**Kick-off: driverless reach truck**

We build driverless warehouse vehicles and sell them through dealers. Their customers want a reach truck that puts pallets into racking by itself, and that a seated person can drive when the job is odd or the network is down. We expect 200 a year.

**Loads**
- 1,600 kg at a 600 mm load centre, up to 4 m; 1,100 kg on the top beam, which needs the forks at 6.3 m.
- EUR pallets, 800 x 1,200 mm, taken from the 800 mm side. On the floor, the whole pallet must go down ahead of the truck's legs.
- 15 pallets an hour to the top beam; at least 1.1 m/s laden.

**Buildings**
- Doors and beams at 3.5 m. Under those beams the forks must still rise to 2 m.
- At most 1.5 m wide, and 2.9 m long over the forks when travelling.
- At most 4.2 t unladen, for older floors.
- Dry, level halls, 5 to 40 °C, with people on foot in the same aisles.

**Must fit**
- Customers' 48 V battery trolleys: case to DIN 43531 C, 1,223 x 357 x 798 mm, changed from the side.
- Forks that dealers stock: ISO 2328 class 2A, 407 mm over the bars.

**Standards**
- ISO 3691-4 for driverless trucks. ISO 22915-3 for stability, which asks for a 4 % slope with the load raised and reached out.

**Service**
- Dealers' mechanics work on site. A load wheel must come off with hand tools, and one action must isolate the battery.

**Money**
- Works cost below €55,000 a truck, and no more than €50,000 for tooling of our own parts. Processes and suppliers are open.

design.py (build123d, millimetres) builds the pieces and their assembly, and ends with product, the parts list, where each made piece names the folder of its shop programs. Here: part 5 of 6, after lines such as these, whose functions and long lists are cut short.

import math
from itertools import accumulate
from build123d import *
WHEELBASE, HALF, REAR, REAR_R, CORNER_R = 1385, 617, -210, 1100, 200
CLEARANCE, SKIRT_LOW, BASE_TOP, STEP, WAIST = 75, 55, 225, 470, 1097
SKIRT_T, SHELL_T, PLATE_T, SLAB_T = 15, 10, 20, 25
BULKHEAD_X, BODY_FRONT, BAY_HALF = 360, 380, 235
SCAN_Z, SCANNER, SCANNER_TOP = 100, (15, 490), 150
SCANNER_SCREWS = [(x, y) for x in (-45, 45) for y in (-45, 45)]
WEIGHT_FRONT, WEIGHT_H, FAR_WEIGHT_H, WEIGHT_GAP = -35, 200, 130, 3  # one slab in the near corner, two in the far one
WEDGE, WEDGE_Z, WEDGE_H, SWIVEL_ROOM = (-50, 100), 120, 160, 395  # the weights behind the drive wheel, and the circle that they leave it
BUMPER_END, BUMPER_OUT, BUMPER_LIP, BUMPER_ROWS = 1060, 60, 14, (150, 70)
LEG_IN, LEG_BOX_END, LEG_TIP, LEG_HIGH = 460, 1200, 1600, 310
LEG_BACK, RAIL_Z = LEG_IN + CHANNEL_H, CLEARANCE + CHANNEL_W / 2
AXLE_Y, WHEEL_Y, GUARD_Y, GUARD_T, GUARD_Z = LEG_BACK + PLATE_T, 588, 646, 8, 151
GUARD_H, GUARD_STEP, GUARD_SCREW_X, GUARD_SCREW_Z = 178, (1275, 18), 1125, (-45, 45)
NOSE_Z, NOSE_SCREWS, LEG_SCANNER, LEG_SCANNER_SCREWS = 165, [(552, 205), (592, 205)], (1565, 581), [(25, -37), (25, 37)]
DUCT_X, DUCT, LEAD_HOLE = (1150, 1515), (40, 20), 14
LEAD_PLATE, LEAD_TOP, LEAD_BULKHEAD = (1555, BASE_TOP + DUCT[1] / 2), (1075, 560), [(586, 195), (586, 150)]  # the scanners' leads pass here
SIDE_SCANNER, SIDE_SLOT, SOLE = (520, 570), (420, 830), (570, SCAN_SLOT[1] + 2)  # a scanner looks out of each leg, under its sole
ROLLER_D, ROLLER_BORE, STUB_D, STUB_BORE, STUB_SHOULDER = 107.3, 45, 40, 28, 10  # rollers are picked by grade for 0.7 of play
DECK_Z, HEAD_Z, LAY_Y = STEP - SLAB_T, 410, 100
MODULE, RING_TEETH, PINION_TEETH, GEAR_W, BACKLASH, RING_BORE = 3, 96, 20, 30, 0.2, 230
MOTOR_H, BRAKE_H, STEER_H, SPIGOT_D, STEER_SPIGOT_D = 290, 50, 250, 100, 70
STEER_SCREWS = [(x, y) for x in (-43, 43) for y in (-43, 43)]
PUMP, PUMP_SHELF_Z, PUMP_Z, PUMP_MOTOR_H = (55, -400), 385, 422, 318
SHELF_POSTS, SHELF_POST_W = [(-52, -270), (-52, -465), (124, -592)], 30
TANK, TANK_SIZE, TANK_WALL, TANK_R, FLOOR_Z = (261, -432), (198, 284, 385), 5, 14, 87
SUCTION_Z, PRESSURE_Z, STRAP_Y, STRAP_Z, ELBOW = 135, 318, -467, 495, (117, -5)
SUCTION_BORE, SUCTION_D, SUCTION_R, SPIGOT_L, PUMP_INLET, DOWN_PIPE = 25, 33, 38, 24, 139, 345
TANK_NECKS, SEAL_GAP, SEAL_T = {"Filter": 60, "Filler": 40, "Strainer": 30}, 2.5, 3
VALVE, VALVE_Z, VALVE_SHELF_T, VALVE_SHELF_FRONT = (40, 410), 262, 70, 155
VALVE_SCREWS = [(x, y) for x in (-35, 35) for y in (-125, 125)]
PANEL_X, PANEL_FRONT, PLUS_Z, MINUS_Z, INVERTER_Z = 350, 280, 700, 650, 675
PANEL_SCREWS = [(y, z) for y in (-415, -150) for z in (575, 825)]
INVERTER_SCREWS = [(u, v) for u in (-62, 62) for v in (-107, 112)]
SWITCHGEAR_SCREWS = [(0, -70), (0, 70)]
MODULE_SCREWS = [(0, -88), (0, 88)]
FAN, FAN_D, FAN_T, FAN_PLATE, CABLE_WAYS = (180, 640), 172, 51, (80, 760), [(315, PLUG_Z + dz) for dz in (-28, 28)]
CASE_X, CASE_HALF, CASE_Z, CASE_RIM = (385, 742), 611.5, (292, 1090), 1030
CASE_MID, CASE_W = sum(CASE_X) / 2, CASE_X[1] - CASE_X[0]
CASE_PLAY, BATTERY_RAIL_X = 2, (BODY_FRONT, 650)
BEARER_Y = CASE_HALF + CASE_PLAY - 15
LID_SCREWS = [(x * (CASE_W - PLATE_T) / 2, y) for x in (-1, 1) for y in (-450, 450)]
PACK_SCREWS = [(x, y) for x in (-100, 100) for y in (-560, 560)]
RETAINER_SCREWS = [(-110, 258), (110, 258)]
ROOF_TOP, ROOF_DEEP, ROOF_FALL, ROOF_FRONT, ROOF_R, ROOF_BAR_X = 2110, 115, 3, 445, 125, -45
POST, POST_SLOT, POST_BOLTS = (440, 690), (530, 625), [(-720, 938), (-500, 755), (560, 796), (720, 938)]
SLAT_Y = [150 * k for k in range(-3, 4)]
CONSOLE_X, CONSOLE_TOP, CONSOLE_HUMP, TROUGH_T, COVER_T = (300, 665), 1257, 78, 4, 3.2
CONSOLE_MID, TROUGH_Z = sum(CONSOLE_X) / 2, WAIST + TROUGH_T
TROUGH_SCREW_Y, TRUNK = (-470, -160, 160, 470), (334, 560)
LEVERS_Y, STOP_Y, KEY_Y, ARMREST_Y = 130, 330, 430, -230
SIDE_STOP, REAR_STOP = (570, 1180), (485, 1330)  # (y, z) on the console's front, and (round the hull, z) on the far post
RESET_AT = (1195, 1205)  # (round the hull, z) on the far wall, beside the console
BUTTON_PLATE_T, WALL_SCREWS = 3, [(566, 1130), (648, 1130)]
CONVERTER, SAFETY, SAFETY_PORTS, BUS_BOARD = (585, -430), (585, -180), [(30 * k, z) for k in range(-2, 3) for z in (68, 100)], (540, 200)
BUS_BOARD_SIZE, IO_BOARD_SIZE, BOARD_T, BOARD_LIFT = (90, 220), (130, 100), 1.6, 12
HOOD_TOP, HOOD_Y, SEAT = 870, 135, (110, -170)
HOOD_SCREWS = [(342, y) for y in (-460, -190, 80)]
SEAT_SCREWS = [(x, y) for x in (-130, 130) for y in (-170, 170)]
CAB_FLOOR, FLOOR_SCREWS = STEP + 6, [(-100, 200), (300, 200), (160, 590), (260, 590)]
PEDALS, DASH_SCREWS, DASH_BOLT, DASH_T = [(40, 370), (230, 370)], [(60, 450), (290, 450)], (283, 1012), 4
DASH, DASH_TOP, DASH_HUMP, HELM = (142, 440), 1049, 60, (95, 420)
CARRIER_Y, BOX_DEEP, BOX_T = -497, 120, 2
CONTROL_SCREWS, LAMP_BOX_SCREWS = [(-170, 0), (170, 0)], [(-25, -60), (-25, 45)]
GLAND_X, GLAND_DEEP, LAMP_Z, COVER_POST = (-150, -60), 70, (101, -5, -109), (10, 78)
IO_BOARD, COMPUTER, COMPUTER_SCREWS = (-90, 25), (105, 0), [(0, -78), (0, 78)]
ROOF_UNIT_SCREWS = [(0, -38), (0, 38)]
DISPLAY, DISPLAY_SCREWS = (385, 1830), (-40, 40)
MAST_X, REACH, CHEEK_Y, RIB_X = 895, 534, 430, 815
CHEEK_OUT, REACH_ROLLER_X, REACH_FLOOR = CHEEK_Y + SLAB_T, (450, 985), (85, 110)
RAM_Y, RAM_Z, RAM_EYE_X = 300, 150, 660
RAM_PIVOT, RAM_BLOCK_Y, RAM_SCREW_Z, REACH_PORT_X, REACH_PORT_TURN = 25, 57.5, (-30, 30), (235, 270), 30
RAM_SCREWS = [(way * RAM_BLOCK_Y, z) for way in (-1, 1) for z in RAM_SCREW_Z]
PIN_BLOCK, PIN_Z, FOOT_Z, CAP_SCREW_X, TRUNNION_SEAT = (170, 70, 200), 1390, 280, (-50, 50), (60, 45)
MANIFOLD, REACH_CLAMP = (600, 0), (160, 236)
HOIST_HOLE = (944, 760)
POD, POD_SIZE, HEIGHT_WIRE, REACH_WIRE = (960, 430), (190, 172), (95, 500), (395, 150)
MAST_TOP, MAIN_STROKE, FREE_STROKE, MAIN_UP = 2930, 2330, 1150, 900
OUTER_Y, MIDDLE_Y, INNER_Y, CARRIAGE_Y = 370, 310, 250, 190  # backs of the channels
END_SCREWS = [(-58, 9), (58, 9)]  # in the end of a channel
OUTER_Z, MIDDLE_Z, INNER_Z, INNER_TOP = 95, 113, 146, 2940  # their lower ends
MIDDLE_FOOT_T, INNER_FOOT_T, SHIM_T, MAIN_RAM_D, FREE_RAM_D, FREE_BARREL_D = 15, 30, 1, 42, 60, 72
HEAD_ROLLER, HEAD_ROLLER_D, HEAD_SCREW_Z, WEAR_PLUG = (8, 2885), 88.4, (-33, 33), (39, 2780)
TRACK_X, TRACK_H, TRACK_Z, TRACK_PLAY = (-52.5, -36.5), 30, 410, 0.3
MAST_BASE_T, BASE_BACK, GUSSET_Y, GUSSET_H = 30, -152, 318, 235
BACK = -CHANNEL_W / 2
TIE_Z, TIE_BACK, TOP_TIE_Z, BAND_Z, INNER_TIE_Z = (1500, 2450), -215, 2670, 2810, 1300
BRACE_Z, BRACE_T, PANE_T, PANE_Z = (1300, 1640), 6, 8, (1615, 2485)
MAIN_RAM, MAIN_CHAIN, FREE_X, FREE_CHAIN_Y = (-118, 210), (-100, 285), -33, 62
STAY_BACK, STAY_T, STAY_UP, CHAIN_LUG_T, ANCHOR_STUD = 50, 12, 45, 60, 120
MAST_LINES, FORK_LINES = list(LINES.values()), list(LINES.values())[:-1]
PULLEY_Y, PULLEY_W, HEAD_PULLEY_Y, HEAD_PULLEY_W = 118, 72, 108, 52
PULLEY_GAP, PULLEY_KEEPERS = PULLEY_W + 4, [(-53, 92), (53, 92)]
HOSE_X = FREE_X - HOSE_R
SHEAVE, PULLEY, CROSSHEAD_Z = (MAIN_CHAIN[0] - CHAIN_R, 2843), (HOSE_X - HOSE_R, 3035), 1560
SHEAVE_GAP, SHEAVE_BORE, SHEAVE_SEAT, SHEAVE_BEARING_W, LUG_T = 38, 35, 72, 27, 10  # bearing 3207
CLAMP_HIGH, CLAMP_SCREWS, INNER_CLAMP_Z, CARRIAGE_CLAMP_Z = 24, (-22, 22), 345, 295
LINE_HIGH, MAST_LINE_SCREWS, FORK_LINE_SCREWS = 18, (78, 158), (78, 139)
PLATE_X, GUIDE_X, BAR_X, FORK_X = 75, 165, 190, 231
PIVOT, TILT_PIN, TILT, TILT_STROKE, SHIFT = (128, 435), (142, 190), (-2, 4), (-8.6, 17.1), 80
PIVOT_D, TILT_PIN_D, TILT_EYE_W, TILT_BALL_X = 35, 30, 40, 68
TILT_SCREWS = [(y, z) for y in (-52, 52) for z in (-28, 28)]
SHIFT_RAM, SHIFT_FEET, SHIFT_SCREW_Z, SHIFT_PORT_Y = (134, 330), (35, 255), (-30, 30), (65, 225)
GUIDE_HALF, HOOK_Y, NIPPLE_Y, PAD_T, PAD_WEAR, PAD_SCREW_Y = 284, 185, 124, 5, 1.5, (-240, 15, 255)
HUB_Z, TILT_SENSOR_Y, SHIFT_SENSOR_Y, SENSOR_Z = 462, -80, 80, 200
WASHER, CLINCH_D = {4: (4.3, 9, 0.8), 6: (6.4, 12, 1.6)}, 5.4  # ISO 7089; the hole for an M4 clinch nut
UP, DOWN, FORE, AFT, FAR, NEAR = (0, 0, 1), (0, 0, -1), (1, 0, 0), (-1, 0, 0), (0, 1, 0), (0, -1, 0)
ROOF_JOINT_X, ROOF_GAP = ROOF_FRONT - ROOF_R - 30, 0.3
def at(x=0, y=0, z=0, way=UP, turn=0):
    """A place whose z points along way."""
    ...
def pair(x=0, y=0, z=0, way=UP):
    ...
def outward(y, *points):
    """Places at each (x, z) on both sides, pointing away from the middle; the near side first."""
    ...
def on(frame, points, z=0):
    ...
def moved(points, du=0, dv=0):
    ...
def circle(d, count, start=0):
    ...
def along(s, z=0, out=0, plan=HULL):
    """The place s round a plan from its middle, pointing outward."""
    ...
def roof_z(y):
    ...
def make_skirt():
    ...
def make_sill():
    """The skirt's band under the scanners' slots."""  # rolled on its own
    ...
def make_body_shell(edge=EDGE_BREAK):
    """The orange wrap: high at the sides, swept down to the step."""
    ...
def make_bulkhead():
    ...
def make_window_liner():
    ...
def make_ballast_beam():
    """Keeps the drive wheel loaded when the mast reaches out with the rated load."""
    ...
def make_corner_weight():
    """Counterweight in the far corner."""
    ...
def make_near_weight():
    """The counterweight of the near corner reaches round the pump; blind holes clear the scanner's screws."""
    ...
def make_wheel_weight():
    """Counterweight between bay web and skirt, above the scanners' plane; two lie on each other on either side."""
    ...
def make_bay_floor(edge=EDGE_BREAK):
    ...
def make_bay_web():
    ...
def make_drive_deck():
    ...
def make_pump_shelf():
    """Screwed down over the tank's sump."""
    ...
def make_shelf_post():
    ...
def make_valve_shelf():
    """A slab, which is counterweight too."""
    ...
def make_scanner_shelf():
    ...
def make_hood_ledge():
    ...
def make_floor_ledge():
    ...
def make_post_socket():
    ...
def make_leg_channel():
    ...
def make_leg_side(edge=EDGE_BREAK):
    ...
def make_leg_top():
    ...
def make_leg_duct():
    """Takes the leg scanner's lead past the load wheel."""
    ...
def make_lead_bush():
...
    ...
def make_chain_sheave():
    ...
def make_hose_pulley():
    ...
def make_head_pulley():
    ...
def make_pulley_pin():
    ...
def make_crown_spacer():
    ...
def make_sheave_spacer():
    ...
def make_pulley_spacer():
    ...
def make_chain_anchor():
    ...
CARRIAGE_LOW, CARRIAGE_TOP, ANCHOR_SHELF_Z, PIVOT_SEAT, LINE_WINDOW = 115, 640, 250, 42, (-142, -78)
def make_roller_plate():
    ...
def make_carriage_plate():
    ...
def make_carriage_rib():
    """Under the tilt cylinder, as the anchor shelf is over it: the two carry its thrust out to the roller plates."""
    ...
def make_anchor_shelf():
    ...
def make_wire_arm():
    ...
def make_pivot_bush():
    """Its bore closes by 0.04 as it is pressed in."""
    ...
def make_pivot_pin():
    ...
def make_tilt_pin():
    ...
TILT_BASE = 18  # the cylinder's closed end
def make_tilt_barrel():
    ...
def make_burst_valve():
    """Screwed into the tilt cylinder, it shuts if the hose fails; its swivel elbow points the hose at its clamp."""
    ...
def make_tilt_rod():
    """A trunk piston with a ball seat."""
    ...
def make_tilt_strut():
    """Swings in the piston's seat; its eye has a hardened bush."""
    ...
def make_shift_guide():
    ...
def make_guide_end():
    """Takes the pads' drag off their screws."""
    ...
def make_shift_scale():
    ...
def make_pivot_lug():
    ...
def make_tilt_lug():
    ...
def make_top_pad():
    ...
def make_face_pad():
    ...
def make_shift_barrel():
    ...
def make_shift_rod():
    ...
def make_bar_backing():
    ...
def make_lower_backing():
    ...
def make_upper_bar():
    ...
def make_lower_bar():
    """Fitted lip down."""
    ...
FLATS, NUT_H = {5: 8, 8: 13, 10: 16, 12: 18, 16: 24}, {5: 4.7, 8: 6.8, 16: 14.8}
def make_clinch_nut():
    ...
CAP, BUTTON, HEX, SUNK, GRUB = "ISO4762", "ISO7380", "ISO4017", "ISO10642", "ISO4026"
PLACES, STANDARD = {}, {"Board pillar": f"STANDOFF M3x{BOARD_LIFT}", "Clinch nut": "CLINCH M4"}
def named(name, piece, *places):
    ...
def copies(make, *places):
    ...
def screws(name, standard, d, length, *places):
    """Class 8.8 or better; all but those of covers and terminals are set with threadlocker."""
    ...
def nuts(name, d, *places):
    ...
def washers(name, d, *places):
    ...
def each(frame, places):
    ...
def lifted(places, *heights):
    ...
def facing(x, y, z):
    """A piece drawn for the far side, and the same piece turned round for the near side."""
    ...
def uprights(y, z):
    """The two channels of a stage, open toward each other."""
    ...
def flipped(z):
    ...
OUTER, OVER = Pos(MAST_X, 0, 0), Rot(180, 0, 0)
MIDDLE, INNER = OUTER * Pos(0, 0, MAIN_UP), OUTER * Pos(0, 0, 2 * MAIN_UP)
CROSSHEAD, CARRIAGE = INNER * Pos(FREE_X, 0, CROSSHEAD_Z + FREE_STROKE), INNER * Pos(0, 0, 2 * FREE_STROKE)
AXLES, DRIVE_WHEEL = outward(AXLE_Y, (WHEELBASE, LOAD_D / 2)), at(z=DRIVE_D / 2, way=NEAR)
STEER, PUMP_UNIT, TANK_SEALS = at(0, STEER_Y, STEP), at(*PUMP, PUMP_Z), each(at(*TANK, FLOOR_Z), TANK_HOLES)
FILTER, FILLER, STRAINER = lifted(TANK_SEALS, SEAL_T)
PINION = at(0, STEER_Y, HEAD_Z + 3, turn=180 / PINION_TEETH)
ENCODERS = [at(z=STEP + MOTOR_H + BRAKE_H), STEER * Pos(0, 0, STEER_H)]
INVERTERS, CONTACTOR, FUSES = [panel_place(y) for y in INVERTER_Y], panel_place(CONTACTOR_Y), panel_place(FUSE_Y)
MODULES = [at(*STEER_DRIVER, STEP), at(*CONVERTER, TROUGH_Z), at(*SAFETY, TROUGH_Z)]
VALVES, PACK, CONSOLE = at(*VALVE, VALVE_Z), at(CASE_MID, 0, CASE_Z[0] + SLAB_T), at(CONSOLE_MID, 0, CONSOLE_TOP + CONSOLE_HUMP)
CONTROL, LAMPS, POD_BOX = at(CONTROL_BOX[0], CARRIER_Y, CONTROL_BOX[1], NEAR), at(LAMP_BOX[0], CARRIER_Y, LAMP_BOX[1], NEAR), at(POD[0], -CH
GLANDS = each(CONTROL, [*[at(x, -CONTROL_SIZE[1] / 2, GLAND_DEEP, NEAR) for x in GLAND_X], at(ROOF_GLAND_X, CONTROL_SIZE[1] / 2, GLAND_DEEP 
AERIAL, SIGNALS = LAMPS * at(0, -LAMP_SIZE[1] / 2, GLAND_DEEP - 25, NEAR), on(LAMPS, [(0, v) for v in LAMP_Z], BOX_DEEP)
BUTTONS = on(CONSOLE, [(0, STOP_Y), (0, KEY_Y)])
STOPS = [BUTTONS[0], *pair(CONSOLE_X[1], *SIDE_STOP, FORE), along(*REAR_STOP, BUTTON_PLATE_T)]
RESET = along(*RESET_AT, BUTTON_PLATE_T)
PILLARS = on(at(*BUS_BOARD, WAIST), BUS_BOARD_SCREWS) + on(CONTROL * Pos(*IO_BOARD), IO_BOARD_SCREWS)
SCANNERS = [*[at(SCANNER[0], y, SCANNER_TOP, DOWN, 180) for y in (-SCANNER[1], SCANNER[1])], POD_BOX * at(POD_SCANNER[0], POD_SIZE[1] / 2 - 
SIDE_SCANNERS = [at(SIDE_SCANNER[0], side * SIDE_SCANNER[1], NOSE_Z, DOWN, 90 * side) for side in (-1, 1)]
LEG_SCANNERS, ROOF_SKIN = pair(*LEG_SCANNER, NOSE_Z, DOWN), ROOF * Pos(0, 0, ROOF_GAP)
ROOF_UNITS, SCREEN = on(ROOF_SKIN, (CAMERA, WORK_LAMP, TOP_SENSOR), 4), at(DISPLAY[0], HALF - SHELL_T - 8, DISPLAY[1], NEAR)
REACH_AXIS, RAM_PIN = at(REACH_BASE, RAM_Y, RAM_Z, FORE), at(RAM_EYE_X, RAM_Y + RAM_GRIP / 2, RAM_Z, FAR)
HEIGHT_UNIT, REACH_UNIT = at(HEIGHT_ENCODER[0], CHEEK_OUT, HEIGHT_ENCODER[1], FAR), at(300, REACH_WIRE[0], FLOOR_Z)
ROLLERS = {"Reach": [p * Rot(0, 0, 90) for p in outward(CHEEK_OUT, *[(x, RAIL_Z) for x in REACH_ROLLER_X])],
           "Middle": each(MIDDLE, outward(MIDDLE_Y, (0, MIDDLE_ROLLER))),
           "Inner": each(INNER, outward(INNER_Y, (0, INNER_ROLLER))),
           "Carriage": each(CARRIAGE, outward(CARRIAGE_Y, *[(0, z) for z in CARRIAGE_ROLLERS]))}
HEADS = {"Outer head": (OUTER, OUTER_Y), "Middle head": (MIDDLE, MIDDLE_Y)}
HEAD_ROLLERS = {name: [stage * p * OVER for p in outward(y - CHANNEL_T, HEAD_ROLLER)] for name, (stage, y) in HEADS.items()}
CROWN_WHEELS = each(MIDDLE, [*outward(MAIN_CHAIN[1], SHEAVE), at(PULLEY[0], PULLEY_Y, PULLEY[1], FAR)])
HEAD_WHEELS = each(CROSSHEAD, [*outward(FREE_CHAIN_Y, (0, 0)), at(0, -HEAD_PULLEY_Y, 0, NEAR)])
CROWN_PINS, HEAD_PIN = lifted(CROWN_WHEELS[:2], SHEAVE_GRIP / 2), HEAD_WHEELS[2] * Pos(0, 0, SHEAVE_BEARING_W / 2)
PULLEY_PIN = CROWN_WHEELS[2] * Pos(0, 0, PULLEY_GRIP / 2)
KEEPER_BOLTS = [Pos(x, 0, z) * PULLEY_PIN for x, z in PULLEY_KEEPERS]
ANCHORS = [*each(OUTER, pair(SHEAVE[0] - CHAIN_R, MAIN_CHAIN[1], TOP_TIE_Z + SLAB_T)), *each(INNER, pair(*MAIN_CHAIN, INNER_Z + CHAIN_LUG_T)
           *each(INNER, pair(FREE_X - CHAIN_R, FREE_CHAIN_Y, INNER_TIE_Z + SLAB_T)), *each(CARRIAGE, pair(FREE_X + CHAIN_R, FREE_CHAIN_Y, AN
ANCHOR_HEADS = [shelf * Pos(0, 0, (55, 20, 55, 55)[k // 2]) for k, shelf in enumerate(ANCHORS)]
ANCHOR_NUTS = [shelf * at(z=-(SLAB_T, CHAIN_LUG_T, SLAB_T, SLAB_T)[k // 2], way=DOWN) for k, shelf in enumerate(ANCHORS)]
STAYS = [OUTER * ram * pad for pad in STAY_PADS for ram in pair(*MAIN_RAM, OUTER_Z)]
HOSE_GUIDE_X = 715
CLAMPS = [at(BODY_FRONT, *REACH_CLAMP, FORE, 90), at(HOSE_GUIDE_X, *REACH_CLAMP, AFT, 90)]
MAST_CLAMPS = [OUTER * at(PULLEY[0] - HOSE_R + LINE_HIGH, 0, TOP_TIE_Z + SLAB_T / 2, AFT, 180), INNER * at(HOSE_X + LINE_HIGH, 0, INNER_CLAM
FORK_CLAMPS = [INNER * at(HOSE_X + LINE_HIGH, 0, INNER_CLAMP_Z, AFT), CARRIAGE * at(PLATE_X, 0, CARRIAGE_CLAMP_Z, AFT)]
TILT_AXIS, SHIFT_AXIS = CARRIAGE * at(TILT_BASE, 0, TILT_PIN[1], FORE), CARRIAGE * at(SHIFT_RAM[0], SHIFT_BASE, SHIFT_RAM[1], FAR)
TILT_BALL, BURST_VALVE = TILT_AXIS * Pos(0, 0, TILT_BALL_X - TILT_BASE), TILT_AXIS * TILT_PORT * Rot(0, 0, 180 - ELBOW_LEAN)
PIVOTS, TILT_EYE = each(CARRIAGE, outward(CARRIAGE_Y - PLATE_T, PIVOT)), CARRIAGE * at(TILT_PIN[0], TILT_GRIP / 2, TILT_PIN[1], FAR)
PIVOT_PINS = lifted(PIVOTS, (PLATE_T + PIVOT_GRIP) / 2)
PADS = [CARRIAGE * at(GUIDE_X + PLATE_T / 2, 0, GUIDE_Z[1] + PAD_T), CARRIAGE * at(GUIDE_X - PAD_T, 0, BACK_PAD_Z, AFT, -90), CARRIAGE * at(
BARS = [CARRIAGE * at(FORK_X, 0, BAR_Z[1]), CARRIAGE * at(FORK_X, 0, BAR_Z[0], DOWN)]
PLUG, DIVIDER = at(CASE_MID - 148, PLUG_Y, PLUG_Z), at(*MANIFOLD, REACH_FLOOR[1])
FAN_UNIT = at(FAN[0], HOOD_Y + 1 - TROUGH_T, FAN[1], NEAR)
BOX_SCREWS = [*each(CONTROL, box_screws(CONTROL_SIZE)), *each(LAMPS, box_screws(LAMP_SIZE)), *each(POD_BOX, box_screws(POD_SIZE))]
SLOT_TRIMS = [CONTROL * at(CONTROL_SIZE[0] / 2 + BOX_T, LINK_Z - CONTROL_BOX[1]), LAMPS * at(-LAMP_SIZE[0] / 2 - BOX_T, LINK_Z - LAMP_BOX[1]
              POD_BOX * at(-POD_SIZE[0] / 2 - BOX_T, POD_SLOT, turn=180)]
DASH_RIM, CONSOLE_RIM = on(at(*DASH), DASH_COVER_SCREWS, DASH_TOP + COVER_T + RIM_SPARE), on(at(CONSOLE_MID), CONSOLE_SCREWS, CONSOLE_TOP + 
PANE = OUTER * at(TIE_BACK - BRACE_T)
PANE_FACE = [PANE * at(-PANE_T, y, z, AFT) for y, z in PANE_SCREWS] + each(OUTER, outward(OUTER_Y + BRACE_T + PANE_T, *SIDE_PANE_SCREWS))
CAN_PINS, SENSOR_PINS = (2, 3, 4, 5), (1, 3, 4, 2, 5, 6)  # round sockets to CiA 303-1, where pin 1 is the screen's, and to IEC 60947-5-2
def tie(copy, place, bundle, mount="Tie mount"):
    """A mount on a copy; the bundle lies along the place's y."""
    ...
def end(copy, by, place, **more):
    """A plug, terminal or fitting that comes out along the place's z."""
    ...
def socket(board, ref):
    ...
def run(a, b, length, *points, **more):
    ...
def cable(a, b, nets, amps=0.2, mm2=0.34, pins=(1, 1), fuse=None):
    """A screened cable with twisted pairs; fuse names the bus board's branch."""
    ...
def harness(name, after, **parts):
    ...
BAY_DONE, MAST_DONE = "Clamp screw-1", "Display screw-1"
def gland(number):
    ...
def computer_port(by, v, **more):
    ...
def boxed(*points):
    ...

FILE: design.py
harness("Roof", MAST_DONE,
        ends={"box lamp": socket("Interface", "J4"), "box sensor": socket("Interface", "J5"), "computer": computer_port("RJ45", -33, fitted_in_place=True, keyed="coloured boots"),
              "camera": end("Camera-1", "M12 8", ROOF_UNITS[0] * at(z=40, way=DOWN)), "lamp": end("Work lamp-1", "M8 3", ROOF_UNITS[1] * OVER),
              "sensor": end("Top sensor-1", "M8 4", ROOF_UNITS[2] * OVER)},
        holds={"gland": gland(2), **{name: tie("Roof bar-1", at(ROOF_BAR_X, y, roof_z(y) - 52, AFT, 90), d) for name, y, d in (("r1", -450, 11), ("r2", -120, 9), ("r3", 200, 5))}},
        runs=[run("box lamp", "gland", 225, *boxed((-110, 25, 80), (-160, 45, 65))), run("box sensor", "gland", 305, *boxed((-130, 15, 70))), run("computer", "gland", 320, *boxed((-30, -30, 70), (-140, 30, 70))),
              run("gland", "r1", 305, (40, -545, 1995), (-40, -515, 2015), cover="conduit 12"), run("r1", "lamp", 100), run("r1", "r2", 345), run("r2", "camera", 195, (-125, -25, 2030)),
              run("r2", "r3", 335), run("r3", "sensor", 140)],
        cables=[cable("box lamp", "lamp", "24V MARKER", 0.5, pins=(1, SENSOR_PINS)), cable("box sensor", "sensor", "24V 0V TOP", pins=(1, SENSOR_PINS)),
                {"kind": "Cat6", "d": 6, "from": "computer", "to": "camera"}])


if __name__ == "__main__":
    roller_hub, roller_ring, head_ring = make_roller_hub(), ring(70.1, ROLLER_D, 31, 2), ring(70.1, HEAD_ROLLER_D, 31, 2)
    inner_3207, outer_3207 = ring(SHEAVE_BORE, 53.4, SHEAVE_BEARING_W), ring(53.5, SHEAVE_SEAT, SHEAVE_BEARING_W)
    assembly = Compound(children=[
        *copies(make_skirt, at()),  # Skirt
        *copies(make_sill, at()),  # Sill
        *copies(make_body_shell, at()),  # Body shell
        *copies(make_bulkhead, at(BULKHEAD_X)),  # Bulkhead
        *copies(make_window_liner, at(BULKHEAD_X)),  # Window liner
        *copies(make_ballast_beam, at(BULKHEAD_X, 0, CLEARANCE)),  # Ballast beam
        *copies(make_bay_floor, *flipped(FLOOR_Z - SLAB_T / 2)),  # Bay floor
        *copies(make_bay_web, *pair(y=BAY_HALF - PLATE_T / 2)),  # Bay web
        *copies(make_drive_deck, at(z=DECK_Z)),  # Drive deck
        *copies(make_pump_shelf, at(z=PUMP_SHELF_Z)),  # Pump shelf
        *copies(make_shelf_post, *on(at(), SHELF_POSTS, PUMP_SHELF_Z)),  # Shelf post
        *screws("Shelf screw", CAP, 8, 25, *on(at(), SHELF_POSTS, PUMP_SHELF_Z + 12)),  # Shelf screw
        *copies(make_valve_shelf, at(z=VALVE_Z - VALVE_SHELF_T)),  # Valve shelf
        *copies(make_scanner_shelf, *flipped(SCANNER_TOP + 4)),  # Scanner shelf
        *copies(make_corner_weight, *[at(z=SCANNER_TOP + 8 + (k + 0.5) * FAR_WEIGHT_H) for k in range(2)]),  # Corner weight
        *copies(make_near_weight, at(z=SCANNER_TOP + 8)),  # Near weight
        *copies(make_wheel_weight, *flipped(WEDGE_Z + WEDGE_H / 2), *flipped(WEDGE_Z + 1.5 * WEDGE_H)),  # Wheel weight
        *copies(make_hood_ledge, at(BULKHEAD_X, 0, HOOD_TOP)),  # Hood ledge
        *copies(make_floor_ledge, at(0, HALF - SHELL_T, STEP)),  # Floor ledge
        *copies(make_post_socket, *[Pos(along(s, z, -SHELL_T - 18).position) for s, z in POST_BOLTS]),  # Post socket
        *copies(make_leg_channel, at(BODY_FRONT, -LEG_BACK, RAIL_Z, FORE, -90), at(BODY_FRONT, LEG_BACK, RAIL_Z, FORE, 90)),  # Leg channel
        *copies(make_leg_side, *pair(y=HALF - SKIRT_T / 2)),  # Leg side
        *copies(make_leg_top, *flipped(BASE_TOP - 5)),  # Leg top
        *copies(make_leg_sole, *pair(0, (HALF - SKIRT_T + LEG_BACK) / 2, SOLE[1])),  # Leg sole
        *copies(make_scanner_ledge, *facing(SIDE_SCANNER[0], LEG_BACK, NOSE_Z)),  # Scanner ledge
        *copies(make_wheel_plate, *pair(y=AXLE_Y - PLATE_T / 2)),  # Wheel plate
        *copies(make_leg_end, *facing(LEG_BOX_END + PLATE_T / 2, 0, 0)),  # Leg end
        *copies(make_fender, *pair(y=(AXLE_Y + GUARD_Y) / 2)),  # Fender
        *copies(make_fender_cheek, *pair(y=GUARD_Y + GUARD_T / 2)),  # Fender cheek
        *copies(make_leg_nose, *facing(LEG_TIP - PLATE_T / 2, 0, 0)),  # Leg nose
        *copies(make_leg_duct, *pair(DUCT_X[0], LEG_BACK - DUCT[0] / 2, LEAD_PLATE[1])),  # Leg duct
        *copies(make_lead_bush, *[p * OVER for p in outward(LEG_BACK, LEAD_PLATE)], *pair(*LEAD_TOP, BASE_TOP),
                *[p for spot in LEAD_BULKHEAD for p in pair(BULKHEAD_X, *spot, AFT)]),  # Lead bush
        *copies(make_leg_scanner, *LEG_SCANNERS),  # Leg scanner
        *named("Side scanner", make_leg_scanner(), *SIDE_SCANNERS),  # Side scanner
        *screws("Leg scanner screw", CAP, 5, 12, *[p for unit in LEG_SCANNERS + SIDE_SCANNERS for p in on(unit, LEG_SCANNER_SCREWS, 4)]),  # Leg scanner screw
        *copies(make_guard_pad, *outward(HALF, *[(GUARD_SCREW_X, GUARD_Z + dz) for dz in GUARD_SCREW_Z])),  # Guard pad
        *copies(make_stub_axle, *AXLES),  # Stub axle
        *copies(make_battery_bearer, *pair(CASE_MID, BEARER_Y)),  # Battery bearer
        *copies(make_battery_rail, *[at(x, 0, CASE_Z[0]) for x in BATTERY_RAIL_X]),  # Battery rail
        *copies(make_battery_stop, *pair(CASE_X[1] + CASE_PLAY, BEARER_Y)),  # Battery stop

        *copies(make_load_hub, *lifted(AXLES, WHEEL_Y - AXLE_Y)),  # Load hub
        *copies(make_load_tyre, *lifted(AXLES, WHEEL_Y - AXLE_Y)),  # Load tyre
        *named("Axle bearing inner", ring(40, 64.9, 23), *lifted(AXLES, 12, 71)),  # Axle bearing inner
        *named("Axle bearing outer", ring(65, 90, 23), *lifted(AXLES, 12, 71)),  # Axle bearing outer
        *copies(make_axle_spacer, *lifted(AXLES, 35)),  # Axle spacer
        *copies(make_axle_washer, *lifted(AXLES, 94)),  # Axle washer
        *screws("Axle screw", HEX, 12, 25, *lifted(AXLES, 100)),  # Axle screw
        *copies(make_wheel_guard, at()),  # Wheel guard
        *copies(make_far_wheel_guard, at()),  # Far wheel guard
        *screws("Guard screw", HEX, 12, 25, *outward(GUARD_Y + GUARD_T, *[(GUARD_SCREW_X, GUARD_Z + dz) for dz in GUARD_SCREW_Z]),
                *[p for spot in NOSE_SCREWS for p in pair(LEG_TIP + GUARD_T, *spot, FORE)]),  # Guard screw
        *copies(make_bumper_rail, at()),  # Bumper rail
        *copies(make_side_rail, at()),  # Side rail
        *copies(make_far_side_rail, at()),  # Far side rail
        *copies(make_lower_rail, at()),  # Lower rail
        *screws("Bumper screw", BUTTON, 6, 12, *[p for z in BUMPER_ROWS for p in bumper_screws(z)]),  # Bumper screw
        *copies(make_switch_edge, at()),  # Switch edge
        *copies(make_rubbing_strip, at()),  # Rubbing strip

        *copies(make_gearbox_case, at()),  # Gearbox case
        *copies(make_gearbox_input, at()),  # Gearbox input
        *copies(make_gearbox_layshaft, at(y=LAY_Y)),  # Gearbox layshaft
        *copies(make_gearbox_output, AXLE),  # Gearbox output
        *copies(make_drive_hub, DRIVE_WHEEL),  # Drive hub
        *copies(make_drive_tyre, DRIVE_WHEEL),  # Drive tyre
        *screws("Wheel bolt", HEX, 12, 40, *on(DRIVE_WHEEL, circle(110, 6), WEB_Z)),  # Wheel bolt
        *copies(make_slewing_inner, at(z=HEAD_Z)),  # Slewing inner
        *copies(make_slewing_outer, at(z=HEAD_Z)),  # Slewing outer
        *screws("Slewing screw", CAP, 10, 35, *on(at(), circle(206, 8, 22.5), HEAD_Z + 20)),  # Slewing screw
        *screws("Deck screw", SUNK, 10, 40, *on(at(), circle(144, 8, 22.5), STEP)),  # Deck screw
        *copies(make_ring_gear, at(z=HEAD_Z)),  # Ring gear
        *screws("Gear screw", SUNK, 8, 40, *on(at(), circle(254, 6), HEAD_Z + GEAR_W)),  # Gear screw
        *copies(make_traction_stator, at(z=STEP)),  # Traction stator
        *copies(make_traction_rotor, at(z=STEP)),  # Traction rotor
        *screws("Motor screw", CAP, 10, 30, *on(at(), circle(214, 4, 45), STEP + 15)),  # Motor screw
        *copies(make_brake, at(z=STEP + MOTOR_H)),  # Brake
        *screws("Brake screw", CAP, 6, 60, *on(ENCODERS[0], circle(132, 3, 60))),  # Brake screw
        *copies(make_encoder, ENCODERS[0]),  # Encoder
        *named("Steering encoder", make_encoder(ENCODER_PORTS[:1]), ENCODERS[1]),  # Steering encoder
        *screws("Encoder screw", CAP, 4, 10, *[p for unit in ENCODERS for p in on(unit, circle(70, 2, 90), 3)]),  # Encoder screw
        *copies(make_steering_motor, STEER),  # Steering motor
        *copies(make_steering_shaft, STEER * Rot(0, 0, 180 / PINION_TEETH)),  # Steering shaft
        *copies(make_steering_pinion, PINION),  # Steering pinion
        *copies(make_pinion_washer, PINION * Pos(0, 0, 5)),  # Pinion washer
        *screws("Pinion screw", BUTTON, 6, 12, PINION * Pos(0, 0, 5) * OVER),  # Pinion screw
        *screws("Steering screw", CAP, 8, 20, *on(STEER, STEER_SCREWS, 12)),  # Steering screw

        *copies(make_pump_motor, PUMP_UNIT),  # Pump motor
        *copies(make_gear_pump, PUMP_UNIT),  # Gear pump
        *screws("Pump screw", CAP, 10, 30, *on(PUMP_UNIT * OVER, circle(106.4, 2), 14)),  # Pump screw
        *copies(make_rubber_mount, *on(PUMP_UNIT, circle(240, 3, 60), -25)),  # Rubber mount
        *screws("Mount screw", CAP, 8, 20, *on(PUMP_UNIT, circle(240, 3, 60), 12)),  # Mount screw
        *copies(make_oil_tank, at(*TANK, FLOOR_Z)),  # Oil tank
        *named("Filter seal", tank_seal(TANK_NECKS["Filter"]), TANK_SEALS[0]),  # Filter seal
        *named("Filler seal", tank_seal(TANK_NECKS["Filler"]), TANK_SEALS[1]),  # Filler seal

        *named("Strainer seal", tank_seal(TANK_NECKS["Strainer"]), TANK_SEALS[2]),  # Strainer seal
        *copies(make_return_filter, FILTER),  # Return filter
        *copies(make_filler_cap, FILLER),  # Filler cap
        *copies(make_suction_strainer, STRAINER),  # Suction strainer
        *copies(make_suction_elbow, at(*PUMP, SUCTION_Z, turn=90)),  # Suction elbow
        *copies(make_hose_clip, STRAINER * at(z=3 + SPIGOT_L / 2), PUMP_UNIT * at(z=-PUMP_INLET - SPIGOT_L / 2, turn=180)),  # Hose clip
        *copies(make_tank_strap, at(BULKHEAD_X, STRAP_Y)),  # Tank strap
        *screws("Strap screw", CAP, 8, 20, at(BULKHEAD_X - 3, STRAP_Y, STRAP_Z, AFT)),  # Strap screw
        *copies(make_valve_block, VALVES),  # Valve block
        *screws("Valve screw", CAP, 8, 20, *on(VALVES, VALVE_SCREWS, 10)),  # Valve screw
        *copies(make_pressure_sensor, VALVES * GAUGE_PORT),  # Pressure sensor
        *copies(make_fan_plate, at(y=HOOD_Y + 1)),  # Fan plate
        *named("Cable grommet", make_trough_grommet(), *[at(x, HOOD_Y + 1, z, FAR) for x, z in CABLE_WAYS]),  # Cable grommet
        *copies(make_bay_fan, FAN_UNIT),  # Bay fan
        *screws("Fan screw", CAP, 4, 55, *on(FAN_UNIT, FAN_SCREWS, FAN_T)),  # Fan screw
        *copies(make_cooling_plate, at(PANEL_X)),  # Cooling plate
        *screws("Panel screw", CAP, 8, 20, *[at(PANEL_X, y, z, AFT) for y, z in PANEL_SCREWS]),  # Panel screw
        *copies(make_inverter, *INVERTERS),  # Inverter
        *copies(make_contactor, CONTACTOR),  # Contactor
        *copies(make_fuse_block, FUSES),  # Fuse block
        *screws("Switchgear screw", CAP, 6, 16, *[p for unit in INVERTERS for p in on(unit, INVERTER_SCREWS, 8)],
                *on(CONTACTOR, SWITCHGEAR_SCREWS, 8), *on(FUSES, SWITCHGEAR_SCREWS, 8)),  # Switchgear screw
        *copies(make_plus_bar, at(PANEL_FRONT, 0, PLUS_Z)),  # Plus bar
        *copies(make_minus_bar, at(PANEL_FRONT, 0, MINUS_Z)),  # Minus bar
        *copies(make_fuse_link, at(PANEL_FRONT, 0, PLUS_Z)),  # Fuse link
        *nuts("Bar nut", 8, *[at(PANEL_FRONT - 5, y, z, AFT) for row, z in ((PLUS_STUDS + LINK_STUDS, PLUS_Z), (MINUS_STUDS, MINUS_Z)) for y in row]),  # Bar nut
        *copies(make_steering_driver, MODULES[0]),  # Steering driver
        *copies(make_converter, MODULES[1]),  # Converter
        *copies(make_safety_controller, MODULES[2]),  # Safety controller
        *screws("Module screw", CAP, 4, 10, *[p for unit in MODULES for p in on(unit, MODULE_SCREWS, 6)]),  # Module screw

        *copies(make_case_end, at(CASE_MID, PLATE_T / 2 - CASE_HALF)),  # Case end
        *copies(make_charge_end, at(CASE_MID, CASE_HALF - PLATE_T / 2)),  # Charge end
        *copies(make_case_front, at(CASE_X[1] - PLATE_T / 2)),  # Case front
        *copies(make_case_back, at(CASE_X[0] + PLATE_T / 2)),  # Case back
        *copies(make_case_floor, at(CASE_MID, 0, CASE_Z[0])),  # Case floor
        *copies(make_case_lid, at(CASE_MID, 0, CASE_RIM)),  # Case lid
        *screws("Lid screw", BUTTON, 6, 12, *on(at(CASE_MID), LID_SCREWS, CASE_RIM + 3)),  # Lid screw
        *copies(make_battery_pack, PACK),  # Battery pack
        *screws("Pack screw", CAP, 12, 25, *on(PACK, PACK_SCREWS, 8)),  # Pack screw
        *copies(make_battery_plug, PLUG),  # Battery plug
        *copies(make_battery_retainer, *pair(CASE_MID, CASE_HALF + CASE_PLAY + 4)),  # Battery retainer
        *screws("Retainer screw", BUTTON, 8, 20, *outward(CASE_HALF + CASE_PLAY + 8, *moved(RETAINER_SCREWS, CASE_MID))),  # Retainer screw

        *copies(make_near_wall, at()),  # Near wall
        *copies(make_far_wall, at()),  # Far wall
        *screws("Wall screw", BUTTON, 8, 10, *[at(x, -HALF, z, NEAR) for x, z in WALL_SCREWS]),  # Wall screw
        *copies(make_button_plate, along(*REAR_STOP), along(*RESET_AT)),  # Button plate
        *copies(make_roof_hoop, at()),  # Roof hoop
        *copies(make_roof_brow, at()),  # Roof brow
        *copies(make_roof_bar, at(ROOF_BAR_X, 0, ROOF_GAP)),  # Roof bar
        *copies(make_roof_slat, *[at(ROOF_BAR_X + SHELL_T, y, roof_z(y) - 5) for y in SLAT_Y]),  # Roof slat
        *copies(make_roof_plate, ROOF_SKIN),  # Roof plate
        *copies(make_roof_bush, *[p * OVER for p in lifted(ROOF_UNITS, -4)]),  # Roof bush
        *copies(make_post_boss, *PLACES["Post socket"]),  # Post boss
        *screws("Post bolt", CAP, 16, 80, *lifted(PLACES["Post socket"], 60)),  # Post bolt
        *copies(make_console_trough, at()),  # Console trough
        *copies(make_trough_grommet, *TROUGH_HOLES),  # Trough grommet
        *screws("Trough screw", HEX, 10, 20, *[at(BULKHEAD_X + PLATE_T / 2, y, TROUGH_Z) for y in TROUGH_SCREW_Y]),  # Trough screw
        *copies(make_box_carrier, at(y=CARRIER_Y)),  # Box carrier
        *copies(make_display_rail, at(y=HALF - SHELL_T)),  # Display rail
        *copies(make_display, SCREEN),  # Display
        *screws("Display screw", BUTTON, 6, 16, *on(SCREEN * OVER, [(dx, 0) for dx in DISPLAY_SCREWS], 8)),  # Display screw

        *copies(make_motor_cover, at(z=STEP)),  # Motor cover
        *copies(make_seat_deck, at(z=HOOD_TOP)),  # Seat deck
        *screws("Hood screw", BUTTON, 8, 16, *on(at(), HOOD_SCREWS, HOOD_TOP + 5)),  # Hood screw
        *copies(make_seat, at(*SEAT, HOOD_TOP + 5)),  # Seat
        *screws("Seat screw", HEX, 8, 16, *on(at(*SEAT, HOOD_TOP, DOWN), SEAT_SCREWS)),  # Seat screw
        *copies(make_floor_plate, at(z=STEP)),  # Floor plate
        *screws("Floor screw", BUTTON, 6, 16, *on(at(), FLOOR_SCREWS, CAB_FLOOR)),  # Floor screw
        *copies(make_floor_mat, at(z=CAB_FLOOR)),  # Floor mat
        *copies(make_step_trim, at(z=STEP)),  # Step trim
        *copies(make_pedal, *on(at(), PEDALS, CAB_FLOOR)),  # Pedal
        *screws("Pedal screw", CAP, 6, 12, *[at(x + dx, y, CAB_FLOOR + 5) for x, y in PEDALS for dx in (-50, 50)]),  # Pedal screw
        *copies(make_dash_panel, at()),  # Dash panel
        *copies(make_dash_top, at(z=DASH_TOP)),  # Dash top
        *copies(make_dash_cheek, at(-10)),  # Dash cheek
        *copies(make_dash_lug, at(BULKHEAD_X)),  # Dash lug
        *screws("Dash screw", BUTTON, 6, 8, *on(at(), DASH_SCREWS, CAB_FLOOR + 2)),  # Dash screw
        *screws("Dash bolt", BUTTON, 8, 16, at(BULKHEAD_X - 6, *DASH_BOLT, AFT)),  # Dash bolt
        *copies(make_dash_cover, at(*DASH, DASH_TOP)),  # Dash cover
        *washers("Dash washer", 4, *DASH_RIM),  # Dash washer
        *screws("Dash cover screw", BUTTON, 4, 8, *lifted(DASH_RIM, WASHER[4][2])),  # Dash cover screw
        *copies(make_helm_sensor, at(*HELM, DASH_TOP)),  # Helm sensor
        *copies(make_helm_shaft, at(*HELM, DASH_TOP)),  # Helm shaft
        *screws("Helm screw", CAP, 4, 10, *on(at(*HELM), circle(76, 3), DASH_TOP + 5)),  # Helm screw
        *copies(make_steering_wheel, at(*HELM, DASH_TOP + 105)),  # Steering wheel
        *screws("Hub screw", BUTTON, 8, 16, at(*HELM, DASH_TOP + 129)),  # Hub screw
        *copies(make_console_cover, at(CONSOLE_MID, 0, CONSOLE_TOP)),  # Console cover
        *washers("Console washer", 4, *CONSOLE_RIM),  # Console washer
        *screws("Console screw", BUTTON, 4, 8, *lifted(CONSOLE_RIM, WASHER[4][2])),  # Console screw
        *copies(make_lever_unit, CONSOLE * Pos(0, LEVERS_Y)),  # Lever unit
        *screws("Lever screw", BUTTON, 5, 12, *on(CONSOLE * Pos(0, LEVERS_Y) * OVER, [(-40, 0), (40, 0)], COVER_T)),  # Lever screw
        *copies(make_armrest, CONSOLE * Pos(10, ARMREST_Y)),  # Armrest
        *copies(make_stop_button, *STOPS),  # Stop button
        *copies(make_key_switch, BUTTONS[1]),  # Key switch
        *copies(make_reset_button, RESET),  # Reset button
        *named("Button nut", make_ring_nut(), *[p * OVER for p in lifted(BUTTONS, -COVER_T) + lifted(STOPS[1:3], -TROUGH_T) + lifted([*STOPS[3:], RESET], -BUTTON_PLATE_T)]),  # Button nut

        *copies(make_bus_board, at(*BUS_BOARD, WAIST + BOARD_LIFT)),  # Bus board
        *copies(make_interface_board, CONTROL * Pos(*IO_BOARD, BOARD_LIFT)),  # Interface board
        *copies(make_board_pillar, *PILLARS),  # Board pillar
        *screws("Board screw", CAP, 3, 6, *lifted(PILLARS, BOARD_LIFT + BOARD_T)),  # Board screw
        *copies(make_control_box, CONTROL),  # Control box
        *copies(make_cover_post, CONTROL * Pos(*COVER_POST)),  # Cover post
        *copies(make_control_cover, CONTROL),  # Control cover
        *copies(make_lamp_box, LAMPS),  # Lamp box
        *copies(make_lamp_cover, LAMPS),  # Lamp cover
        *copies(make_scanner_pod, POD_BOX),  # Scanner pod
        *copies(make_pod_cover, POD_BOX),  # Pod cover
        *screws("Box screw", BUTTON, 6, 10, *on(CONTROL, CONTROL_SCREWS, BOX_T), *on(LAMPS, LAMP_BOX_SCREWS, BOX_T), *on(POD_BOX, POD_SCREWS, BOX_T)),  # Box screw
        *copies(make_slot_trim, *SLOT_TRIMS),  # Slot trim
        *copies(make_clinch_nut, *[p * OVER for p in on(CONTROL * Pos(*COMPUTER), COMPUTER_SCREWS) + lifted(BOX_SCREWS, -2 * BOX_T)]),  # Clinch nut
        *screws("Cover screw", BUTTON, 4, 6, *BOX_SCREWS),  # Cover screw
        *copies(make_cover_latch, CONTROL * Pos(*COVER_POST, BOX_DEEP)),  # Cover latch
        *copies(make_computer, CONTROL * Pos(*COMPUTER, BOX_T)),  # Computer
        *screws("Computer screw", CAP, 4, 8, *on(CONTROL * Pos(*COMPUTER), COMPUTER_SCREWS, BOX_T + 3)),  # Computer screw
        *copies(make_conduit_gland, *GLANDS),  # Conduit gland
        *named("Gland nut", make_ring_nut(), *[p * OVER for p in lifted(GLANDS, -BOX_T)]),  # Gland nut
        *named("Green lamp", make_signal_lamp(), SIGNALS[0]),  # Green lamp
        *named("Red lamp", make_signal_lamp(20), SIGNALS[1]),  # Red lamp
        *named("Amber lamp", make_signal_lamp(), SIGNALS[2]),  # Amber lamp
        *named("Lamp nut", make_ring_nut(), *[p * OVER for p in lifted(SIGNALS, -BOX_T)]),  # Lamp nut
        *copies(make_aerial, AERIAL),  # Aerial
        *named("Aerial nut", make_ring_nut(), AERIAL * Pos(0, 0, -BOX_T) * OVER),  # Aerial nut
        *copies(make_camera_foot, ROOF_UNITS[0]),  # Camera foot
        *copies(make_camera, ROOF_UNITS[0] * Pos(0, 0, 40)),  # Camera
        *screws("Camera screw", SUNK, 4, 45, *on(ROOF_UNITS[0] * OVER, [(-20, 0), (20, 0)])),  # Camera screw
        *copies(make_work_lamp, ROOF_UNITS[1]),  # Work lamp
        *copies(make_top_sensor, ROOF_UNITS[2]),  # Top sensor
        *screws("Roof screw", CAP, 4, 12, *[p for unit in ROOF_UNITS for p in on(unit, ROOF_UNIT_SCREWS, 8)]),  # Roof screw
        *copies(make_safety_scanner, *SCANNERS),  # Safety scanner
        *screws("Scanner screw", CAP, 5, 16, *[p for unit in SCANNERS for p in on(unit, SCANNER_SCREWS, 6)]),  # Scanner screw
        *nuts("Scanner nut", 5, *on(SCANNERS[2] * OVER, SCANNER_SCREWS, BOX_T)),  # Scanner nut

        *copies(make_reach_cheek, *pair(y=CHEEK_Y + SLAB_T / 2)),  # Reach cheek
        *screws("Cheek screw", HEX, 16, 25, *outward(CHEEK_OUT, HOIST_HOLE)),  # Cheek screw
        *copies(make_reach_floor, at(z=REACH_FLOOR[0])),  # Reach floor
        *copies(make_toe_bar, at(978, 0, REACH_FLOOR[0])),  # Toe bar
        *copies(make_upright_rib, *pair(RIB_X, CHEEK_Y - 20, 400)),  # Upright rib
        *copies(make_upright_cap, *facing(MAST_X, CHEEK_OUT, CAP_Z)),  # Upright cap
        *copies(make_ram_lug, *[at(RAM_EYE_X, RAM_Y + way * (RAM_GRIP / 2 - 6), RAM_Z) for way in (-1, 1)]),  # Ram lug
        *copies(make_hose_guide, at(HOSE_GUIDE_X, REACH_CLAMP[0])),  # Hose guide
        *copies(make_roller_stub, *[p for stage in ROLLERS.values() for p in stage]),  # Roller stub
        *named("Reach roller hub", roller_hub, *lifted(ROLLERS["Reach"], STUB_SHOULDER)),  # Reach roller hub
        *named("Reach roller ring", roller_ring, *lifted(ROLLERS["Reach"], STUB_SHOULDER + 0.8)),  # Reach roller ring
        *copies(make_reach_barrel, REACH_AXIS),  # Reach barrel
        *copies(make_reach_rod, REACH_AXIS),  # Reach rod
        *copies(make_ram_block, *each(Pos(0, RAM_Y), pair(BODY_FRONT + RAM_PIVOT, RAM_BLOCK_Y, RAM_Z))),  # Ram block
        *screws("Ram screw", CAP, 12, 70, *on(at(BODY_FRONT, RAM_Y, RAM_Z, FORE), RAM_SCREWS, 2 * RAM_PIVOT)),  # Ram screw
        *copies(make_ram_pin, RAM_PIN),  # Ram pin
        *named("Ram circlip", circlip(25, RAM_GRIP), RAM_PIN),  # Ram circlip
        *copies(make_reach_encoder, REACH_UNIT),  # Reach encoder
        *copies(make_height_encoder, HEIGHT_UNIT),  # Height encoder
        *screws("Foot screw", CAP, 6, 16, *on(REACH_UNIT, [(0, -45), (0, 45)], 6), *on(HEIGHT_UNIT, [(0, -75), (0, 75)], 6)),  # Foot screw
        *copies(make_wire_post, at(520, REACH_WIRE[0], REACH_FLOOR[1])),  # Wire post
        *copies(make_lift_manifold, DIVIDER),  # Lift manifold
        *screws("Manifold screw", CAP, 8, 110, *on(DIVIDER, [(0, -35), (0, 35)], 90)),  # Manifold screw
        *copies(make_ram_pipe, *[p * OVER for p in outward(MAIN_RAM[1], (MANIFOLD[0] + PIPE_X, OUTER_Z + MAIN_PORT.position.Z))]),  # Ram pipe
        *copies(make_pipe_nut, DIVIDER * LIFT_PORTS["near"], DIVIDER * LIFT_PORTS["far"], *[OUTER * ram * MAIN_PORT for ram in pair(*MAIN_RAM, OUTER_Z)]),  # Pipe nut
        *copies(make_lift_fitting, DIVIDER * LIFT_PORTS["in"]),  # Lift fitting
        *copies(make_free_fitting, DIVIDER * LIFT_PORTS["free"]),  # Free fitting
        *named("Reach hose clamp", hose_clamp(34), *CLAMPS[:2]),  # Reach hose clamp
        *named("Hose clamp", line_clamp(FORK_LINES, FORK_LINE_SCREWS), *FORK_CLAMPS),  # Hose clamp
        *named("Large hose clamp", line_clamp(MAST_LINES, MAST_LINE_SCREWS), *MAST_CLAMPS),  # Large hose clamp
        *screws("Line screw", CAP, 6, 40, *[p * Pos(x, 0, 30) for row, xs in ((MAST_CLAMPS, MAST_LINE_SCREWS), (FORK_CLAMPS, FORK_LINE_SCREWS)) for p in row for x in xs]),  # Line screw
        *screws("Clamp screw", CAP, 6, 50, *[p for clamp in CLAMPS for p in on(clamp, [(x, 0) for x in CLAMP_SCREWS], 41)]),  # Clamp screw
        *copies(make_pin_block, *facing(MAST_X, CHEEK_OUT, PIN_Z)),  # Pin block
        *copies(make_trunnion_bush, *outward(CHEEK_OUT - PIN_BLOCK[1], (MAST_X, PIN_Z))),  # Trunnion bush
        *screws("Block bolt", HEX, 16, 45, *[p for x in CAP_SCREW_X for p in pair(MAST_X + x, CHEEK_OUT - 46, CAP_Z, DOWN)]),  # Block bolt
        *screws("Mast bolt", HEX, 16, 50, *outward(CHEEK_OUT, (MAST_X - 25, FOOT_Z), (MAST_X + 25, FOOT_Z))),  # Mast bolt

        *copies(make_outer_channel, *each(OUTER, uprights(OUTER_Y, OUTER_Z))),  # Outer channel
        *copies(make_mast_base, OUTER * at(z=OUTER_Z - MAST_BASE_T)),  # Mast base
        *copies(make_base_gusset, *each(OUTER, pair(0, GUSSET_Y + SLAB_T / 2, OUTER_Z))),  # Base gusset
        *copies(make_outer_tie, *lifted([OUTER], *TIE_Z)),  # Outer tie
        *copies(make_ram_stay, *STAYS),  # Ram stay
        *screws("Stay screw", HEX, 12, 30, *lifted(STAYS, STAY_T)),  # Stay screw
        *copies(make_mast_brace, OUTER),  # Mast brace
        *copies(make_screen_bar, OUTER),  # Screen bar
        *copies(make_mast_screen, PANE),  # Mast screen
        *copies(make_side_screen, *each(OUTER, pair(y=OUTER_Y + BRACE_T + PANE_T / 2))),  # Side screen
        *washers("Screen washer", 6, *PANE_FACE),  # Screen washer
        *screws("Screen screw", BUTTON, 6, 16, *lifted(PANE_FACE, WASHER[6][2])),  # Screen screw
        *copies(make_outer_crown, OUTER * at(z=TOP_TIE_Z)),  # Outer crown
        *copies(make_crown_gusset, *each(OUTER, pair(0, OUTER_Y - LUG_T, TOP_TIE_Z, DOWN))),  # Crown gusset
        *copies(make_head_stub, *[p for stage in HEAD_ROLLERS.values() for p in stage]),  # Head stub
        *screws("Head screw", SUNK, 10, 25, *[stage * p for stage, y in HEADS.values() for p in outward(y, *[(0, HEAD_ROLLER[1] + dz) for dz in HEAD_SCREW_Z])]),  # Head screw
        *named("Outer head roller hub", roller_hub, *lifted(HEAD_ROLLERS["Outer head"], STUB_SHOULDER)),  # Outer head roller hub
        *named("Outer head roller ring", head_ring, *lifted(HEAD_ROLLERS["Outer head"], STUB_SHOULDER + 0.8)),  # Outer head roller ring
        *named("Middle head roller hub", roller_hub, *lifted(HEAD_ROLLERS["Middle head"], STUB_SHOULDER)),  # Middle head roller hub
        *named("Middle head roller ring", head_ring, *lifted(HEAD_ROLLERS["Middle head"], STUB_SHOULDER + 0.8)),  # Middle head roller ring
        *copies(make_wear_plug, *[stage * p for stage, y in HEADS.values() for p in pair(BACK, y - WEAR_PLUG[0], WEAR_PLUG[1], AFT)]),  # Wear plug
        *copies(make_track_bar, *each(MIDDLE, pair(y=MIDDLE_Y + TRACK_H / 2)), *each(INNER, pair(y=INNER_Y + TRACK_H / 2))),  # Track bar
        *copies(make_trunnion, *outward(OUTER_Y, (MAST_X, PIN_Z))),  # Trunnion
        *copies(make_mast_foot, *outward(CHEEK_Y - SHIM_T, (MAST_X, FOOT_Z))),  # Mast foot
        *copies(make_mast_shim, *PLACES["Mast foot"]),  # Mast shim
        *copies(make_main_barrel, *each(OUTER, pair(*MAIN_RAM, OUTER_Z))),  # Main barrel
        *copies(make_main_rod, *each(MIDDLE, pair(*MAIN_RAM, OUTER_Z))),  # Main rod
        *screws("Base screw", SUNK, 12, 50, *each(OUTER, pair(*MAIN_RAM, OUTER_Z - MAST_BASE_T, DOWN))),  # Base screw
        *screws("Lift screw", HEX, 12, 40, *each(MIDDLE, pair(*MAIN_RAM, MAST_TOP))),  # Lift screw
        *copies(make_middle_channel, *each(MIDDLE, uprights(MIDDLE_Y, MIDDLE_Z))),  # Middle channel
        *copies(make_middle_foot, MIDDLE * at(z=MIDDLE_Z - MIDDLE_FOOT_T)),  # Middle foot
        *screws("Stage screw", SUNK, 8, 25, *on(MIDDLE * at(z=MIDDLE_Z - MIDDLE_FOOT_T, way=DOWN), MIDDLE_FOOT_SCREWS)),  # Stage screw
        *copies(make_middle_band, MIDDLE * at(z=BAND_Z)),  # Middle band
        *copies(make_sheave_cheek, *each(MIDDLE, pair(0, MAIN_CHAIN[1] - (SHEAVE_GAP + LUG_T) / 2, BAND_Z))),  # Sheave cheek
        *copies(make_middle_crown, MIDDLE * at(z=MAST_TOP - PLATE_T)),  # Middle crown
        *copies(make_pulley_lug, *each(MIDDLE * at(PULLEY[0], PULLEY_Y, PULLEY[1]), pair(y=(PULLEY_GAP + LUG_T) / 2))),  # Pulley lug
        *named("Middle roller hub", roller_hub, *lifted(ROLLERS["Middle"], STUB_SHOULDER)),  # Middle roller hub
        *named("Middle roller ring", roller_ring, *lifted(ROLLERS["Middle"], STUB_SHOULDER + 0.8)),  # Middle roller ring
        *copies(make_chain_sheave, *CROWN_WHEELS[:2], *HEAD_WHEELS[:2]),  # Chain sheave
        *copies(make_hose_pulley, CROWN_WHEELS[2]),  # Hose pulley
        *copies(make_head_pulley, HEAD_WHEELS[2]),  # Head pulley
        *copies(make_crown_spacer, *lifted(CROWN_WHEELS[2:], 0.3 - PULLEY_GAP / 2, SHEAVE_BEARING_W / 2)),  # Crown spacer
        *copies(make_pulley_pin, PULLEY_PIN),  # Pulley pin
        *named("Pulley circlip", circlip(SHEAVE_BORE, PULLEY_GRIP), PULLEY_PIN),  # Pulley circlip
        *screws("Keeper bolt", CAP, 8, 110, *KEEPER_BOLTS),  # Keeper bolt
        *nuts("Keeper nut", 8, *[p * OVER for p in lifted(KEEPER_BOLTS, -PULLEY_GRIP)]),  # Keeper nut

        *named("Crown bearing inner", inner_3207, *lifted(CROWN_WHEELS, -SHEAVE_BEARING_W / 2)),  # Crown bearing inner
        *named("Crown bearing outer", outer_3207, *lifted(CROWN_WHEELS, -SHEAVE_BEARING_W / 2)),  # Crown bearing outer
        *copies(make_sheave_spacer, *lifted(CROWN_WHEELS[:2], -18.7, 13.5), *lifted(HEAD_WHEELS[:2], -18.7)),  # Sheave spacer
        *copies(make_sheave_pin, *CROWN_PINS),  # Sheave pin
        *named("Sheave circlip", circlip(SHEAVE_BORE, SHEAVE_GRIP), *CROWN_PINS),  # Sheave circlip
        *copies(make_inner_channel, *each(INNER, uprights(INNER_Y, INNER_Z))),  # Inner channel
        *copies(make_inner_foot, INNER * at(z=INNER_Z - INNER_FOOT_T)),  # Inner foot
        *copies(make_chain_lug, *each(INNER, flipped(INNER_Z + CHAIN_LUG_T / 2))),  # Chain lug
        *copies(make_carriage_stop, *each(INNER, uprights(INNER_Y, INNER_TOP))),  # Carriage stop
        *screws("Stop screw", CAP, 8, 30, *[p for stop in PLACES["Carriage stop"] for p in on(stop, END_SCREWS, 15)]),  # Stop screw
        *copies(make_inner_tie, INNER * at(z=INNER_TIE_Z)),  # Inner tie
        *copies(make_tie_rib, INNER * at(BACK, 0, INNER_TIE_Z)),  # Tie rib
        *copies(make_inner_head, INNER * at(BACK, 0, INNER_TOP)),  # Inner head
        *copies(make_clamp_bracket, INNER * at(HOSE_X + LINE_HIGH)),  # Clamp bracket
        *copies(make_pulley_guard, INNER * at(z=INNER_TOP)),  # Pulley guard
        *screws("Pulley guard screw", CAP, 6, 12, *on(INNER, [(BACK - 7.5, y) for y in HOOD_SCREW_Y], INNER_TOP + 4)),  # Pulley guard screw
        *named("Inner roller hub", roller_hub, *lifted(ROLLERS["Inner"], STUB_SHOULDER)),  # Inner roller hub
        *named("Inner roller ring", roller_ring, *lifted(ROLLERS["Inner"], STUB_SHOULDER + 0.8)),  # Inner roller ring
        *copies(make_free_barrel, INNER * at(FREE_X, 0, INNER_Z)),  # Free barrel
        *copies(make_free_rod, INNER * at(FREE_X, 0, INNER_Z + FREE_STROKE)),  # Free rod
        *screws("Free ram screw", SUNK, 12, 45, INNER * at(FREE_X, 0, INNER_Z - INNER_FOOT_T, DOWN)),  # Free ram screw
        *copies(make_crosshead, CROSSHEAD),  # Crosshead
        *screws("Crosshead screw", GRUB, 8, 16, CROSSHEAD * at(-30.95, 0, -40, AFT)),  # Crosshead screw
        *copies(make_hose_keeper, CROSSHEAD),  # Hose keeper
        *screws("Keeper screw", CAP, 6, 10, *on(CROSSHEAD, KEEPER_SCREWS, 34)),  # Keeper screw
        *named("Crosshead bearing inner", inner_3207, *lifted(HEAD_WHEELS, -SHEAVE_BEARING_W / 2)),  # Crosshead bearing inner
        *named("Crosshead bearing outer", outer_3207, *lifted(HEAD_WHEELS, -SHEAVE_BEARING_W / 2)),  # Crosshead bearing outer
        *copies(make_pulley_spacer, HEAD_WHEELS[0] * Pos(0, 0, SHEAVE_BEARING_W / 2)),  # Pulley spacer
        *copies(make_crosshead_pin, HEAD_PIN),  # Crosshead pin
        *named("Crosshead circlip", circlip(SHEAVE_BORE, CROSSHEAD_GRIP), HEAD_PIN),  # Crosshead circlip
        *copies(make_chain_anchor, *ANCHOR_HEADS),  # Chain anchor
        *nuts("Lock nut", 16, *ANCHORS),  # Lock nut
        *nuts("Anchor nut", 16, *ANCHOR_NUTS),  # Anchor nut
        *nuts("Jam nut", 16, *lifted(ANCHOR_NUTS, NUT_H[16])),  # Jam nut

        *copies(make_roller_plate, *each(CARRIAGE, pair(y=CARRIAGE_Y - PLATE_T / 2))),  # Roller plate
        *copies(make_carriage_plate, CARRIAGE * at(PLATE_X)),  # Carriage plate
        *copies(make_carriage_rib, CARRIAGE * at(z=CARRIAGE_LOW)),  # Carriage rib
        *copies(make_anchor_shelf, CARRIAGE * at(z=ANCHOR_SHELF_Z)),  # Anchor shelf
        *named("Carriage roller hub", roller_hub, *lifted(ROLLERS["Carriage"], STUB_SHOULDER)),  # Carriage roller hub
        *named("Carriage roller ring", roller_ring, *lifted(ROLLERS["Carriage"], STUB_SHOULDER + 0.8)),  # Carriage roller ring
        *copies(make_wire_arm, CARRIAGE * at(z=CARRIAGE_TOP)),  # Wire arm
        *screws("Arm screw", CAP, 6, 16, *on(CARRIAGE, [(PLATE_X + PLATE_T / 2, y) for y in (90, 150)], CARRIAGE_TOP + 6)),  # Arm screw
        *copies(make_pivot_bush, *PIVOTS),  # Pivot bush
        *copies(make_pivot_pin, *PIVOT_PINS),  # Pivot pin
        *named("Pivot circlip", circlip(PIVOT_D, PIVOT_GRIP), *PIVOT_PINS),  # Pivot circlip
        *copies(make_tilt_barrel, TILT_AXIS),  # Tilt barrel
        *copies(make_tilt_rod, TILT_AXIS),  # Tilt rod
        *copies(make_tilt_strut, TILT_BALL),  # Tilt strut
        *copies(make_burst_valve, BURST_VALVE),  # Burst valve
        *screws("Tilt screw", CAP, 8, 20, *on(TILT_AXIS, TILT_SCREWS, PLATE_X + PLATE_T + 12 - TILT_BASE)),  # Tilt screw
        *copies(make_tilt_pin, TILT_EYE),  # Tilt pin
        *named("Tilt circlip", circlip(TILT_PIN_D, TILT_GRIP), TILT_EYE),  # Tilt circlip
        *copies(make_shift_guide, CARRIAGE * at(GUIDE_X)),  # Shift guide
        *copies(make_guide_end, *each(CARRIAGE, pair(GUIDE_X, GUIDE_HALF + 3))),  # Guide end
        *copies(make_shift_scale, CARRIAGE * at(GUIDE_X + PLATE_T, SHIFT_SENSOR_Y, SENSOR_Z + 41, FORE)),  # Shift scale
        *copies(make_pivot_lug, *[CARRIAGE * p for way in (1, -1) for p in pair(PIVOT[0], CARRIAGE_Y - PLATE_T / 2 + way * (PLATE_T + 1), PIVOT[1])]),  # Pivot lug
        *copies(make_tilt_lug, *each(CARRIAGE, pair(TILT_PIN[0], (TILT_GRIP - PLATE_T) / 2, TILT_PIN[1]))),  # Tilt lug
        *copies(make_top_pad, *PADS[:2]),  # Top pad
        *copies(make_face_pad, PADS[2]),  # Face pad
        *screws("Pad screw", SUNK, 4, 10, *[pad * Pos(0, y, -PAD_WEAR) for pad in PADS for y in PAD_SCREW_Y]),  # Pad screw
        *copies(make_shift_barrel, SHIFT_AXIS),  # Shift barrel
        *copies(make_shift_rod, SHIFT_AXIS),  # Shift rod
        *screws("Shift screw", CAP, 12, 35, *[CARRIAGE * at(GUIDE_X + PLATE_T, y, SHIFT_RAM[1] + dz, FORE) for y in SHIFT_FEET for dz in SHIFT_SCREW_Z]),  # Shift screw
        *copies(make_upper_bar, BARS[0]),  # Upper bar
        *copies(make_lower_bar, BARS[1]),  # Lower bar
        *copies(make_bar_backing, BARS[0]),  # Bar backing
        *copies(make_lower_backing, BARS[1]),  # Lower backing
